We need a tail spinner for next season: a sinking minnow-shaped lure with a bright blade turning behind it. It's for anglers who fish deep for perch and bass, either casting and winding or jigging under the boat. It has to get down fast and not climb when wound. It sells as a one-ounce lure, so 28.3 g within 5%, and some of our markets ban lead tackle. The fish we're copying is 45 to 60 mm long, not counting the blade. Stretched out straight, the whole lure must fit our 130 mm hanging card.

The blade should start on a slow wind, about 0.3 m/s, keep going at 2 m/s, and not twist the line. People will knot 0.25 to 0.4 mm line straight to the lure. A 100 N pull between the line and the place where the hook hangs mustn't leave it bent. With the blade trailing, keep the hook at least 20 mm clear of it. It'll see mostly fresh water, the odd day at sea, and plenty of rocks.

Plan on 100,000 a year at about $1.50 each to make, before packing. We're a small metal tackle maker. Our toolroom builds plain open-and-shut tools with no sliding parts, and we can't do heat treatment or very fine turned work. The assembly bench is a few people with hand tools, so don't give them anything fiddly that you can avoid.

# The design

**What pulls on the lure**

There are two separate loads. The fish or snag pulls between line and hook, and the brief sets that at 100 N. The blade pulls only with its drag. A blade of about 4.5 cm², held broadside at 2 m/s, gives ½ × 1,000 × 2² × 1.1 × 0.00045, or about 1 N. The strong path should therefore run from line to hook, with the spinning parts outside it.

**One ounce in a small fish, without lead**

The loose parts and the wire weigh about 3.6 g, which leaves about 25 g for the body. Lead would do that in a body 6 mm thick, but some markets ban it. Tungsten is denser still but too dear for a $1.50 lure. Zinc at 6.6 g/cm³ needs 3.8 cm³, so the body is solid.

Length then sets the shape. At 45 mm, with the profile scaled down, the body would have to be about 13 mm thick and 14 mm deep, nearly round. At 60 mm it could be slimmer, but the lure would fill 124 mm of the card. I take 50.8 mm long, 15.6 mm deep and 10.4 mm thick, or 11 mm over the fins.

**Carrying 100 N past the casting**

Eyes cast in zinc would be thin, brittle and the first thing to hit a rock. Three screw eyes would mean 300,000 drilled holes a year, and each thread would put its pull into the zinc. One bent wire with the body cast round it gives all three eyes and needs no fastening at the bench.

The wire is spring-hard 301 stainless, 0.9 mm. The front leg of the line loop and the rear leg of the belly loop are one straight run. The other leg of each loop is held by a buried right-angle bend. Even if one leg took the whole 100 N, it would see only 100 / 0.636 = 157 MPa. Bending at the loop's crown governs, and I estimate first yield there at about 110 N. Bending strength goes with the cube of the diameter, so 0.8 mm wire would yield at about 77 N and fail.

**Where the line and hook go**

The line loop is centred 16.4 mm behind the nose. Its crown is about 10 mm above the body's centre of mass and 6 mm ahead of it, so weight rights the lure and drag at the tail keeps the nose forward.

A hook on the tail eye would reach about 26 mm behind the tail, and the blade begins at 24 mm. So the hook hangs from the belly, 13 mm behind the nose. Swung right back, it still ends about 16 mm ahead of the tail face.

**A blade that starts early**

A round blade of the same area would be 24 mm across and would shorten the lure. But round blades swing out wider and drag more, which lifts the lure. A narrow willow leaf, 39.6 × 16 mm, stays closer to the towing line.

It could spin on a rigid wire shaft, but a shaft long enough to keep it off the tail would bend on rocks. A linked chain gives way instead. In the chain, a plain swivel with 1 N on a 1 mm radius and friction of 0.3 resists with 0.3 N·mm at 2 m/s. At 0.3 m/s the drag falls to 0.02 N and the friction to about 0.007 N·mm. Rolling balls cut most of that, which should help the blade start on a slow wind. The fine turning is beyond our shop, so the ball bearing swivel is bought complete: 4.3 mm across, 11.2 mm long, rated 14 kg.

**Links that swing and stay captive**

Four bought split rings join the line, hook, swivel and blade. The line and belly rings are 5.5 mm with 0.55 mm wire, rated 14 kg. Their two turns measure 1.12 mm together and pass the 2.5 mm loops easily. In the swivel's smaller hole, 1.4 mm, they would have only 0.28 mm of play, so the two rings on the swivel are 6 mm with 0.45 mm wire, 0.92 mm over both turns.

The line is knotted to a ring because the loop itself gets painted with the body, and chipped paint is a poor seat for a knot. The ring's turns lie 0.02 mm apart, too close for 0.25 mm line to slip between.

The treble hook is also bought, since it needs hardening. It is 17 mm long with an 8 mm gap.

**Making it with open-and-shut tools**

The frame is bent flat from coil on a wire former. The body is die-cast in zinc round it, with the parting in the frame's plane, so the tool needs no slides. The flanks are rounded and lean in 3° from the parting. Gill, cheek, mouth and fin are relief of 0.35 mm or less.

At the neck of the tail eye the wire passes itself with a gap of 0.29 mm. Tool steel that thin would break, so a 0.6 mm web of zinc fills the neck.

The castings are trimmed, tumbled and painted. The blade is 0.5 mm C260 brass, pierced, blanked, cupped, tumbled and nickel plated. The fish eyes are bought domed stickers in shallow seats that locate them.

**Assembly**

1. Lay the frame in the die and cast the body. Trim, tumble and paint it.
2. Stick in the two eyes.
3. Ring the swivel to the tail eye, then the blade to the swivel.
4. Fit the line ring.
5. Fit the hook and its ring last, so that nobody works around bare points.

**Check against the brief**

- **Weight, 28.3 g within 5%:** met at about 28.6 g (3.8 cm³ × 6.6 = 25 g, plus 3.6 g).
- **No lead:** met for the weight, which is zinc. The bought swivel's C360 brass holds about 3% lead, or 0.65 × 0.03 = 0.02 g, to be checked against each market's limit. Where that rules it out, the swivel must be bought in lead-free brass or stainless steel.
- **Body 45 to 60 mm:** met at 50.8 mm.
- **130 mm card:** met. With every link pulled tight the lure is about 114 mm.
- **100 N from line to hook hanger:** to be pull-tested. The line and belly rings are rated 14 kg, or 137 N, but the loops' estimated margin to first yield is only 1.1. Wire of 1.0 mm would add strength but cut the gap at the tail eye's neck to 0.19 mm.
- **Hook 20 mm clear of the trailing blade:** met, with about 40 mm. The chain is limp, so the blade can fold forward during a cast. Tangling needs a casting test.
- **Line of 0.25 to 0.4 mm:** to be pull-tested. The line ring takes the knot, but the ends of its wire could chafe the line.
- **Spin from 0.3 to 2 m/s, no line twist:** to be tested.
- **Fast sinking, no climbing:** to be tested.
- **Water and rocks:** to be tested. Zinc will corrode where the paint chips, and the carbon steel hook will rust once its plating wears, so both coatings have to be chosen on salt-water trials. A hard snag can dent the swivel's tracks; it changes on two rings.
- **$1.50:** not costed. The single frame and the casting without fasteners serve it, but a ball bearing swivel costs more than a plain one. Prices for the eight bought parts, the materials and the plating, and times for all the shop and bench work, have to be added up before release.
- **Tools and bench:** met for the die and press tools, as none needs a slide. The bench needs only pliers, but four rings on each lure make 400,000 fiddly fittings a year, so the bench's need isn't met yet. Keeping paint off the line loop would let it take the knot and save 100,000 of them; the buyer must say whether the bench can take the rest.

The hook is the weak link. Taking 2,000 MPa for its wire, one prong opens at about 0.75³ / 6 × 2,000 / 4.4 = 32 N. The hook is light, sharp and replaceable, and the brief's 100 N belongs to the frame and rings, not to a single prong. Whether 32 N is enough is still a question for the buyer. For a prong to hold 100 N, its wire would have to be about 0.75 × ∛(100 / 32) = 1.1 mm.

design.py (build123d, millimetres) builds the pieces and their assembly, and ends with product, the parts list, where each made piece names the folder of its shop programs. Its other words: bodies: what moves as one, the first standing still; joins: how the copies of a body hold; joints: a tree, each at 0 in the pose drawn; holds_by: the pair that keeps a setting, or hand, or load; flexible: thin and springy; order: each copy with the way it comes from, and how far; show: about six seconds of the product at work; stands: false if it is held, hung or bolted down; in_place: wound, tied or threaded where it sits; yearly: how many are made in a year; spec: the ratings, loads, sizes and flows of such a product.

FILE: design.py
"""Tail spinner lure: a cast minnow on a wire frame, a treble hook, and a willow blade on a ball bearing swivel."""
from functools import cache
from math import atan, cos, degrees, radians, sin, tan

from build123d import *


# Body: x from the tail face to the nose, z from the tail's middle, parted on y = 0.
# It is solid because it is the weight, and is die-cast in zinc, as lead-free lures are
BODY_LENGTH = 50.8
BODY_ROWS = [  # x, belly, back, half thickness; the thickness makes up 1 oz in zinc
    (0, -2.2, 2.2, 1.8), (4, -2.5, 3.0, 2.2), (8, -2.8, 4.0, 2.7), (12, -3.4, 5.2, 3.3),
    (16, -4.4, 6.5, 4.0), (20, -5.5, 7.8, 4.6), (24, -6.3, 8.7, 5.0), (28, -6.7, 8.9, 5.2),
    (32, -6.7, 8.7, 5.2), (36, -6.5, 7.9, 5.0), (40, -5.9, 6.9, 4.5), (43.5, -5.1, 5.9, 3.9),
    (46.5, -3.9, 4.8, 3.2), (48.6, -2.7, 3.6, 2.4), (49.9, -1.5, 2.5, 1.6), (50.5, -0.7, 1.7, 0.9),
    (BODY_LENGTH, 0.1, 0.9, 0.3)]
FULLNESS, DRAFT = 1.25, 3  # a section is a little fuller than an ellipse, and leans in from the parting
GROOVES = [  # radius, depth, line (x, z)
    (0.9, 0.35, [(39.0, 5.5), (36.6, 4.1), (34.9, 1.7), (34.2, -0.8), (35.0, -3.2), (37.4, -4.8), (40.6, -5.1)]),  # gill cover
    (0.6, 0.2, [(34.9, 1.0), (35.8, -0.4), (37.0, -1.7), (38.6, -2.6), (40.4, -3.6)]),  # gill plate
    (0.6, 0.25, [(40.1, 4.4), (39.9, 2.2), (39.9, 0), (40.5, -2.3), (42.1, -3.5), (44.4, -3.4), (46.4, -2.4)]),  # cheek
    (1, 0.12, [(38.4, 6.2), (39.8, 5.9), (41.2, 5.4), (43.1, 5.0)]),  # brow
    (0.5, 0.2, [(48.2, 0.7), (49.2, 0.7), (50.3, 0.7)]),  # snout
    (0.5, 0.25, [(46.9, -2.5), (48.0, -1.6), (49.2, -0.8), (50.4, -0.1)])]  # mouth
FIN_EDGE = [(33.1, -0.2), (29.1, 1.1), (25.9, 1.7), (23.6, 1.1), (24.0, -0.9), (26.0, -2.7), (29.2, -4.2), (31.9, -3.4)]
FIN_NOTCH = [(31.4, -2.3), (33.1, -1.1)]
FIN_RISE = 0.3
FIN_TAPER = [(3.6, 1.15), (6, 0.88)]  # distance from the parting, size of the outline
RAY_R, RAY_DEPTH = 0.35, 0.15
FIN_RAYS = [[(32.2, -0.5), (28.4, 0.5), (24.0, 0.9)], [(31.4, -1.1), (28.0, -0.5), (24.2, -0.4)],
            [(31.0, -1.7), (28.2, -1.5), (25.2, -1.6)], [(30.9, -2.4), (28.8, -2.5), (26.4, -2.6)],
            [(31.3, -3.1), (29.7, -3.3), (28.0, -3.4)]]
FLATS = [(33.3, 8.4, 9, 12), (38, -6.15, -9, 174)]  # at the two loops: x, z, slope, lean
TAIL_EDGE_R = 0.3
NECK_WEB, NECK_WEB_Z = (1, 0.6, 1.3), -0.25  # metal closes the neck of the tail eye: length, thickness, height

# Eye, in a seat that follows the taper of the head
EYE_AT, EYE_YAW, EYE_PITCH = (45, -2.6, 1.3), 15, 8
EYE_D, EYE_RIM, EYE_HIGH = 5.5, 0.3, 1.3
SEAT_D, SEAT_DRAFT = 5.8, 22  # room for the paint and the casting's scatter; the wall hides the eye's rim all round

# Wire frame: one length of spring-hard wire carries the pull from the line tie to the belly loop.
# The crown of a loop starts to yield at about 110 N; a prong of the hook opens well before that.
WIRE = 0.9
BEND_R = 1.8  # buried bends
LOOP_R = 1.7
LOOP_X = 36.1  # the run that the line tie and the belly loop share
TIE_Z, BELLY_Z = 10.1, -8.9  # centres of the two loops
TIE_PIVOT_Z = 9.5  # where the tie ring passes through its loop
TAIL_EYE_X, TAIL_EYE_R, FLANK, FLANK_SLOPE = -3.8, 1.6, 2.2, 25  # the tail eye and its upper flank
# The eye's lower flank climbs straight on into the tail, and its free leg leans away from that line,
# so that the leg stays clear of the feed wire as the eye is closed.
CLIMB_SLOPE = 12
RUN_Z = 1.2  # past the leg's end the wire runs level along the middle of the body
LEG, LEG_SLOPE = 8, 15
ANCHOR, ANCHOR_Z = 1.8, -1  # the buried front end

# Willow blade: x from its hole, crown toward +z
BLADE_T = 0.5
LEAF_LENGTH, LEAF_WIDTH, LEAF_X = 41.8, 16, -16.7  # two arcs, before their ends are rounded
NOSE_R, POINT_R, BLADE_HOLE = 3.1, 0.6, 3
CUP_ROWS = [  # x, crown, slope each side of the ridge, radius across
    (-42, -1.7, 18, 50), (-36, -0.1, 17, 50), (-30, 1.05, 15, 40), (-24, 1.65, 8, 21), (-18, 1.8, 1, 15),
    (-12, 1.6, 0, 14), (-6, 1, 0, 14), (0, 0, 0, 14), (6, -1.4, 0, 14)]
CUP_ARC, CUP_BASE = 12, -15  # how far the form reaches across and down

# Ball bearing swivel, bought complete: z from the small end of the barrel's cone toward its stub
BARREL_D, BARREL_START, BARREL_END, CONE_TIP_D = 4.3, 2, 4.75, 2.7
SEAM_Z, SEAM = 1.2, 0.15  # the line round the cone
STUB_D, STUB_END, STUB_HOLE, STUB_HOLE_Z = 2.5, 8.3, 1.6, 6.7
SPINDLE_D, SPINDLE_END, SPINDLE_HOLE, SPINDLE_HOLE_Z = 2, -2.9, 1.4, -1.4
BEARING_D, BEARING_Z = 2.1, 4.4
EDGE = 0.15  # chamfer on the two ends

# Split rings: outside diameter, wire
LURE_RING, SWIVEL_RING = (5.5, 0.55), (6, 0.45)
RING_STEP, RING_GAP = 50, 0.02  # arc over which the wire steps across; gap between the turns

# Treble hook: the shank runs from the eye's centre along -x
HOOK_WIRE, HOOK_BUNDLE_R = 0.75, 0.45
HOOK_EYE_R, HOOK_NECK, HOOK_SHANK = 1.45, 3, 9.6
BRAZE_R, BRAZE_START, BRAZE_LENGTH = 0.6, 3.2, 5
HOOK_BENDS = [(6.5, 36), (3.9, 147)]  # radius, angle
HOOK_POINT, TIP_R = 4, 0.03
BARB_LENGTH, BARB_R, BARB_ANGLE = 1.4, 0.22, 38


def frame_bends():
    """The frame from its free leg on: a straight, then a bend's angle (left is positive) and radius."""
    a = radians(CLIMB_SLOPE)
    climb = (RUN_Z - BEND_R + (TAIL_EYE_R + BEND_R) * cos(a)) / sin(a)
    run_x = TAIL_EYE_X + (TAIL_EYE_R + BEND_R) * sin(a) + climb * cos(a)
    return [(LEG, -LEG_SLOPE - FLANK_SLOPE, BEND_R),
            (FLANK, 180 + FLANK_SLOPE + CLIMB_SLOPE, TAIL_EYE_R),
            (climb, -CLIMB_SLOPE, BEND_R),
            (LOOP_X - 2 * LOOP_R - BEND_R - run_x, 90, BEND_R),
            (TIE_Z - RUN_Z - BEND_R, -180, LOOP_R),
            (TIE_Z - BELLY_Z, 180, LOOP_R),
            (ANCHOR_Z - BEND_R - BELLY_Z, -90, BEND_R)]


NECK = Vector(TAIL_EYE_X, 0) + Vector(FLANK, TAIL_EYE_R + BEND_R).rotate(Axis.Z, -FLANK_SLOPE)  # centre of the bend at the eye's neck
FRAME_START = tuple(NECK + Vector(LEG, -BEND_R).rotate(Axis.Z, LEG_SLOPE))[:2]
FRAME_HEADING = 180 + LEG_SLOPE


@cache
def make_wire_frame(wire=WIRE):
    with BuildPart() as frame:
        with BuildLine(Plane.XZ) as path:
            at, heading = FRAME_START, FRAME_HEADING
            for straight, angle, radius in frame_bends():
                run = PolarLine(at, straight, heading)
                at, heading = JernArc(run @ 1, run % 1, radius, angle) @ 1, heading + angle
            PolarLine(at, ANCHOR, heading)
        with BuildSketch(Plane(path.line @ 0, z_dir=path.line % 0)):
            Circle(wire / 2)
        sweep(path=path.line)
    return frame.part


def body_form():
    """The smooth near half of the fish."""
    with BuildPart() as form:
        for x, belly, back, half in BODY_ROWS:
            shoulder = FULLNESS * half
            lean = shoulder * tan(radians(DRAFT))
            with BuildSketch(Plane.YZ.offset(x)):
                with BuildLine():
                    Bezier((0, back), (-shoulder, back - lean), (-half, (belly + back) / 2), (-shoulder, belly + lean), (0, belly))
                    Line((0, belly), (0, back))
                make_face()
        loft()
        fillet(form.faces().sort_by(Axis.X)[0].edges().sort_by(Axis.Y)[0], TAIL_EDGE_R)
    return form.part


def groove(form, radius, depth, line):
    """A round groove along the flank, which runs out at both ends."""
    points = []
    for k, (x, z) in enumerate(line):
        point, normal = min(form.find_intersection_points(Axis((x, -20, z), (0, 1, 0))), key=lambda hit: hit[0].Y)
        points.append(point + normal * (radius - depth if 0 < k < len(line) - 1 else radius + 0.05))
    path = Edge.make_spline(points)
    return Solid.sweep(Face(Wire.make_circle(radius, Plane(path @ 0, z_dir=path % 0))), path)


EYE_SEAT = Pos(EYE_AT) * Rot(0, 0, EYE_YAW) * Rot(90 - EYE_PITCH, 0, 0)
FAR_EYE_SEAT = Pos(EYE_AT[0], -EYE_AT[1], EYE_AT[2]) * Rot(0, 0, -EYE_YAW) * Rot(EYE_PITCH - 90, 0, 0)


@cache
def body_half():
    """The near half with its relief, before the frame is laid in."""
    form = body_form()
    raised = Pos(0, -FIN_RISE, 0) * form
    with BuildPart() as fin:
        for y, size in FIN_TAPER:
            with BuildSketch(Plane.XZ.offset(y)) as outline:
                with BuildLine():
                    Spline(FIN_EDGE)
                    ThreePointArc(FIN_EDGE[-1], *FIN_NOTCH)
                    Line(FIN_NOTCH[-1], FIN_EDGE[0])
                make_face()
                scale(by=size, about=outline.sketch_local.center())
        loft()
        add(raised, mode=Mode.INTERSECT)
    cuts = [groove(form, *g) for g in GROOVES] + [groove(raised, RAY_R, RAY_DEPTH, ray) for ray in FIN_RAYS]
    with BuildPart() as half:
        add(form)
        add(fin.part)
        for cut in cuts:
            add(cut, mode=Mode.SUBTRACT)
        with BuildSketch(Plane(EYE_SEAT)):
            Circle(SEAT_D / 2)
        extrude(amount=2, taper=-SEAT_DRAFT, mode=Mode.SUBTRACT)
        for x, z, slope, lean in FLATS:
            with BuildSketch(Plane(Pos(x, 0, z) * Rot(0, slope, 0) * Rot(lean, 0, 0))):
                Rectangle(16, 10)
            extrude(amount=2, mode=Mode.SUBTRACT)
        length, thick, high = NECK_WEB
        with Locations((0, 0, NECK_WEB_Z)):
            Box(length, thick / 2, high, align=(Align.MAX, Align.MAX, Align.CENTER))
    return half.part


def make_body():
    half, frame = body_half(), make_wire_frame()
    with BuildPart() as body:
        add(half)
        mirror(about=Plane.XZ)  # the far side is the same
        add(frame, mode=Mode.SUBTRACT)
    return body.part


def make_eye():
    with BuildPart() as eye:
        with BuildSketch(Plane.XZ):
            with BuildLine():
                Polyline((0, EYE_HIGH), (0, 0), (EYE_D / 2, 0), (EYE_D / 2, EYE_RIM))
                TangentArc((0, EYE_HIGH), (EYE_D / 2, EYE_RIM), tangent=(1, 0))
            make_face()
        revolve(axis=Axis.Z)
    return eye.part


def leaf():
    """The blade's outline."""
    point, nose = LEAF_X - LEAF_LENGTH / 2, LEAF_X + LEAF_LENGTH / 2
    with BuildSketch() as outline:
        with BuildLine():
            for side in (1, -1):
                ThreePointArc((point, 0), (LEAF_X, side * LEAF_WIDTH / 2), (nose, 0))
        make_face()
        fillet(outline.vertices().sort_by(Axis.X)[-1], NOSE_R)
        fillet(outline.vertices().sort_by(Axis.X)[0], POINT_R)
    return outline.sketch


def cup(lift):
    """All that lies under the blade's hollow face, or under the face that lies lift above it."""
    with BuildPart() as form:
        for x, crown, slope, radius in CUP_ROWS:
            ridge = radians(slope)
            top = (0, crown + lift / cos(ridge))
            with BuildSketch(Plane.YZ.offset(x)):
                with BuildLine():
                    arc = JernArc(top, (cos(ridge), -sin(ridge)), radius + lift, -degrees(CUP_ARC / radius))
                    Polyline(arc @ 1, ((arc @ 1).X, CUP_BASE), (0, CUP_BASE), top)
                make_face()
        loft()
        mirror(about=Plane.XZ)
    return form.part


def make_blade():
    outline, outside, inside = leaf(), cup(BLADE_T), cup(0)
    with BuildPart() as blade:
        with BuildSketch():
            add(outline)
            Circle(BLADE_HOLE / 2, mode=Mode.SUBTRACT)
        extrude(amount=5, both=True)
        add(outside, mode=Mode.INTERSECT)
        add(inside, mode=Mode.SUBTRACT)
    return blade.part


def turned(profile, hole, hole_z):
    """A half section (r, z) revolved about z, with a cross hole along y."""
    with BuildPart() as piece:
        with BuildSketch(Plane.XZ):
            with BuildLine():
                Polyline(profile, close=True)
            make_face()
        revolve(axis=Axis.Z)
        with Locations((0, 0, hole_z)):
            Cylinder(hole / 2, BARREL_D, rotation=(90, 0, 0), mode=Mode.SUBTRACT)
    return piece.part


def make_swivel_barrel():
    below, above = ((CONE_TIP_D + (BARREL_D - CONE_TIP_D) * z / BARREL_START) / 2 for z in (SEAM_Z, SEAM_Z + SEAM))
    return turned([(BEARING_D / 2, 0), (CONE_TIP_D / 2, 0), (below, SEAM_Z), (below - SEAM, SEAM_Z + SEAM), (above, SEAM_Z + SEAM),
                   (BARREL_D / 2, BARREL_START), (BARREL_D / 2, BARREL_END), (STUB_D / 2, BARREL_END + (BARREL_D - STUB_D) / 2),
                   (STUB_D / 2, STUB_END - EDGE), (STUB_D / 2 - EDGE, STUB_END), (0, STUB_END),
                   (0, BEARING_Z), (BEARING_D / 2, BEARING_Z)], STUB_HOLE, STUB_HOLE_Z)


def make_swivel_spindle():
    return turned([(0, SPINDLE_END), (SPINDLE_D / 2 - EDGE, SPINDLE_END), (SPINDLE_D / 2, SPINDLE_END + EDGE),
                   (SPINDLE_D / 2, BEARING_Z), (0, BEARING_Z)], SPINDLE_HOLE, SPINDLE_HOLE_Z)


def make_split_ring(outside, wire):
    """Two flat turns about z; the wire steps from one to the other at +x."""
    mean, rise = (outside - wire) / 2, (wire + RING_GAP) / 2
    with BuildPart() as ring:
        for z, start in ((-rise, RING_STEP / 2 + 2), (rise, RING_STEP / 2)):
            with BuildSketch(Plane.XZ.rotated((0, 0, start))):
                with Locations((mean, z)):
                    Circle(wire / 2)
            revolve(axis=Axis.Z, revolution_arc=358 - RING_STEP)
        for k in range(7):
            with BuildSketch(Plane.XZ.rotated((0, 0, (k / 6 - 0.5) * RING_STEP))):
                with Locations((mean, -rise * cos(radians(30 * k)))):
                    Circle(wire / 2)
        loft()
    return ring.part


def make_treble_hook():
    """One wire, folded to form the eye, gives the two rear prongs; the front prong is brazed on."""
    back, leg = HOOK_BUNDLE_R * cos(radians(60)), HOOK_BUNDLE_R * sin(radians(60))
    wrap = 90 + 2 * degrees(atan((HOOK_EYE_R - leg) / HOOK_NECK))
    with BuildLine() as prong:
        run = Line((-HOOK_NECK, -HOOK_BUNDLE_R), (-HOOK_SHANK, -HOOK_BUNDLE_R))
        for radius, angle in HOOK_BENDS:
            run = JernArc(run @ 1, run % 1, radius, angle)
    with BuildLine(Plane.XZ) as eye:
        bow = CenterArc((0, 0), HOOK_EYE_R, -wrap, 2 * wrap)
        TangentArc((-HOOK_NECK, -leg), bow @ 0, tangent=(1, 0))
        TangentArc((-HOOK_NECK, leg), bow @ 1, tangent=(1, 0))
    folded = [*(Pos(0, back, 0) * eye.wire()).edges(), *(edge.rotate(Axis.X, turn) for turn in (120, 240) for edge in prong.edges())]
    tips = [Rot(turn, 0, 0) * Plane(run @ 1, x_dir=(0, 0, 1), z_dir=run % 1).location for turn in (0, 120, 240)]
    low = (Align.CENTER, Align.CENTER, Align.MIN)
    with BuildPart() as hook:
        with BuildSketch(Plane.YZ.offset(-BRAZE_START)):
            Circle(BRAZE_R)
        extrude(amount=-BRAZE_LENGTH)
        for path in (prong.wire(), Wire(folded)):
            with BuildSketch(Plane(path @ 0, z_dir=path % 0)):
                Circle(HOOK_WIRE / 2)
            sweep(path=path)
        with Locations(*tips):
            Cone(HOOK_WIRE / 2, TIP_R, HOOK_POINT, align=low)
            with Locations(Pos(0, 0, BARB_LENGTH) * Rot(180 - BARB_ANGLE, 0, 0)):
                Cone(BARB_R, TIP_R, BARB_LENGTH, align=low)
    return hook.part


def link(x, y, z, slope, roll, yaw=0):
    """The place of a loose link: its x rises to the right by slope, swings back by yaw, and is rolled about itself."""
    return LURE * Pos(x, y, z) * Rot(0, -slope, 0) * Rot(0, 0, yaw) * Rot(roll, 0, 0)


LURE = Pos(0, 0, 24.8)
TIE_RING = link(32.9, 0, 11, -44, -13) * Rot(0, 0, 240)
BELLY_RING = link(36, 0, -9.6, 29, -18) * Rot(0, 0, 270)
HOOK = link(33.7, 0, -10.8, 32.5, -3, 12)
TAIL_RING = link(-7, 0.7, -1.05, 29, 28, -2) * Rot(0, 0, 290)
SWIVEL = link(-16.3, 1.4, -2, -2, 0) * Rot(0, 90, 0)
BARREL = SWIVEL * Rot(0, 0, 28)
SPINDLE = SWIVEL * Rot(0, 0, -49)
BLADE_RING = link(-20.35, 1.7, -1.1, -25, -45, 1) * Rot(0, 0, 100)
BLADE = link(-22.9, 3, -2.2, 10.4, 77)


def point(place, *local):
    return list((place * Pos(*local)).position)


def way(place, *local):
    return list(Vector(point(place, *local)) - place.position)


def linked(name, on, place, at, axis):
    """A link that swings loosely in an eye."""
    return {"name": name, "type": "ball", "on": on, "moves": name, "at": point(place, *at), "axis": way(place, *axis), "slack": True}


if __name__ == "__main__":
    eye = make_eye()
    split_ring, swivel_ring = make_split_ring(*LURE_RING), make_split_ring(*SWIVEL_RING)
    assembly = Compound(children=[
        LURE * make_body(),  # Body-1
        LURE * make_wire_frame(),  # Wire frame-1
        LURE * EYE_SEAT * eye,  # Eye-1
        LURE * FAR_EYE_SEAT * eye,  # Eye-2
        TIE_RING * split_ring,  # Split ring-1
        BELLY_RING * split_ring,  # Split ring-2
        HOOK * make_treble_hook(),  # Treble hook-1
        TAIL_RING * swivel_ring,  # Swivel ring-1
        BARREL * make_swivel_barrel(),  # Swivel barrel-1
        SPINDLE * make_swivel_spindle(),  # Swivel spindle-1
        BLADE_RING * swivel_ring,  # Swivel ring-2
        BLADE * make_blade(),  # Blade-1
    ])

SWIVEL_UNIT = {"bought": "ball bearing fishing swivel size 1, 4.3 x 11 mm, nickel-plated brass, stainless balls, 14 kg",
               "material": "brass C360", "finish": "nickel"}

product = {
    "name": "Tail spinner lure",
    "yearly": 100000,
    "pieces": {
        "Body": {"folder": "body", "material": "zinc", "finish": "#8a9140 paint"},
        "Wire frame": {"folder": "wire_frame", "material": "stainless spring steel 301", "finish": "stainless steel"},  # the body's paint also covers the two U loops
        "Blade": {"folder": "blade", "material": "brass C260", "finish": "nickel"},
        "Swivel barrel": {**SWIVEL_UNIT, "grams": 0.5},
        "Swivel spindle": {**SWIVEL_UNIT, "grams": 0.15},
        "Eye": {"bought": "domed lure eye 5.5 mm, self-adhesive", "material": "resin", "finish": "#f0cd1e plastic", "grams": 0.02},  # printed foil under a clear dome
        "Split ring": {"bought": "fishing split ring 5.5, wire 0.55, 14 kg", "material": "stainless spring steel 301", "finish": "stainless steel", "grams": 0.06, "flexible": True},
        "Swivel ring": {"bought": "fishing split ring 6, wire 0.45, 8 kg", "material": "stainless spring steel 301", "finish": "stainless steel", "grams": 0.04, "flexible": True},
        "Treble hook": {"bought": "treble hook 17 mm, gap 8 mm, barbed, hardened, black nickel", "material": "spring steel", "finish": "#85807a nickel", "grams": 0.3},  # high-carbon hook wire
    },
    "bodies": {
        "fish": ["Body-1", "Wire frame-1", "Eye-1", "Eye-2"],
        "tie ring": ["Split ring-1"], "belly ring": ["Split ring-2"], "hook": ["Treble hook-1"], "tail ring": ["Swivel ring-1"],
        "swivel": ["Swivel barrel-1"], "spindle": ["Swivel spindle-1"], "blade ring": ["Swivel ring-2"], "blade": ["Blade-1"],
    },
    "joins": [["Body-1", "Wire frame-1", "overmould"], ["Eye-1", "Body-1", "glue"], ["Eye-2", "Body-1", "glue"]],
    "joints": [
        linked("tie ring", "fish", LURE, (LOOP_X - LOOP_R, 0, TIE_PIVOT_Z), (0, 1, 0)),
        linked("belly ring", "fish", LURE, (LOOP_X + LOOP_R, 0, BELLY_Z), (0, 1, 0)),
        linked("hook", "belly ring", HOOK, (0, 0, 0), (0, 1, 0)),
        linked("tail ring", "fish", LURE, (TAIL_EYE_X, 0, 0), (0, 1, 0)),
        linked("swivel", "tail ring", BARREL, (0, 0, STUB_HOLE_Z), (0, 1, 0)),
        {"name": "spin", "type": "hinge", "on": "swivel", "moves": "spindle", "at": point(SWIVEL, 0, 0, BEARING_Z / 2), "axis": way(SWIVEL, 0, 0, 1), "holds_by": "load"},  # the water turns it
        linked("blade ring", "spindle", SPINDLE, (0, 0, SPINDLE_HOLE_Z), (0, 1, 0)),
        linked("blade", "blade ring", BLADE, (0, 0, 0), (0, 0, 1)),
    ],
    "order": [
        {"put": ["Wire frame-1"]},
        {"put": ["Body-1"], "from": [0, -1, 0], "travel": 10},
        {"put": ["Eye-1"], "from": way(EYE_SEAT, 0, 0, 1), "travel": 5},
        {"put": ["Eye-2"], "from": way(FAR_EYE_SEAT, 0, 0, 1), "travel": 5},
        # A ring is lifted at one end and wound through each eye in turn, not through both at once
        {"put": ["Swivel barrel-1", "Swivel spindle-1"], "from": [-1, 0, 0], "travel": 10},
        {"put": ["Swivel ring-1"], "in_place": "opened"},
        {"put": ["Blade-1"], "from": [-1, 0, 0], "travel": 10},
        {"put": ["Swivel ring-2"], "in_place": "opened"},
        {"put": ["Split ring-1"], "in_place": "opened"},
        {"put": ["Treble hook-1"], "from": [0, 0, -1], "travel": 10},
        {"put": ["Split ring-2"], "in_place": "opened"},
    ],
    "show": [
        {"move": {"tie ring.turn": 90, "belly ring.turn": -25, "hook.turn": -20, "spin": 360}, "seconds": 1.5},
        {"move": {"tail ring.turn": 8, "belly ring.turn": 0, "hook.turn": 10, "spin": 1080}, "seconds": 1.5, "steady": True},
        {"move": {"tail ring.turn": -4, "belly ring.turn": -15, "hook.turn": -10, "spin": 1800}, "seconds": 1.5, "steady": True},
        {"move": {"tie ring.turn": 0, "tail ring.turn": 0, "belly ring.turn": 0, "hook.turn": 0, "spin": 2160}, "seconds": 1.5},
    ],
    "stands": False,  # it hangs on the line
    "spec": {"grams": 28.3, "size": [111, None, None],
             # The pull that the frame is proved to, on the belly loop; the line holds against it at the line tie
             "loads": [{"on": "Wire frame-1", "newtons": 100, "way": [0, 0, -1], "at": point(LURE, LOOP_X + LOOP_R, 0, BELLY_Z - LOOP_R)}]},
}
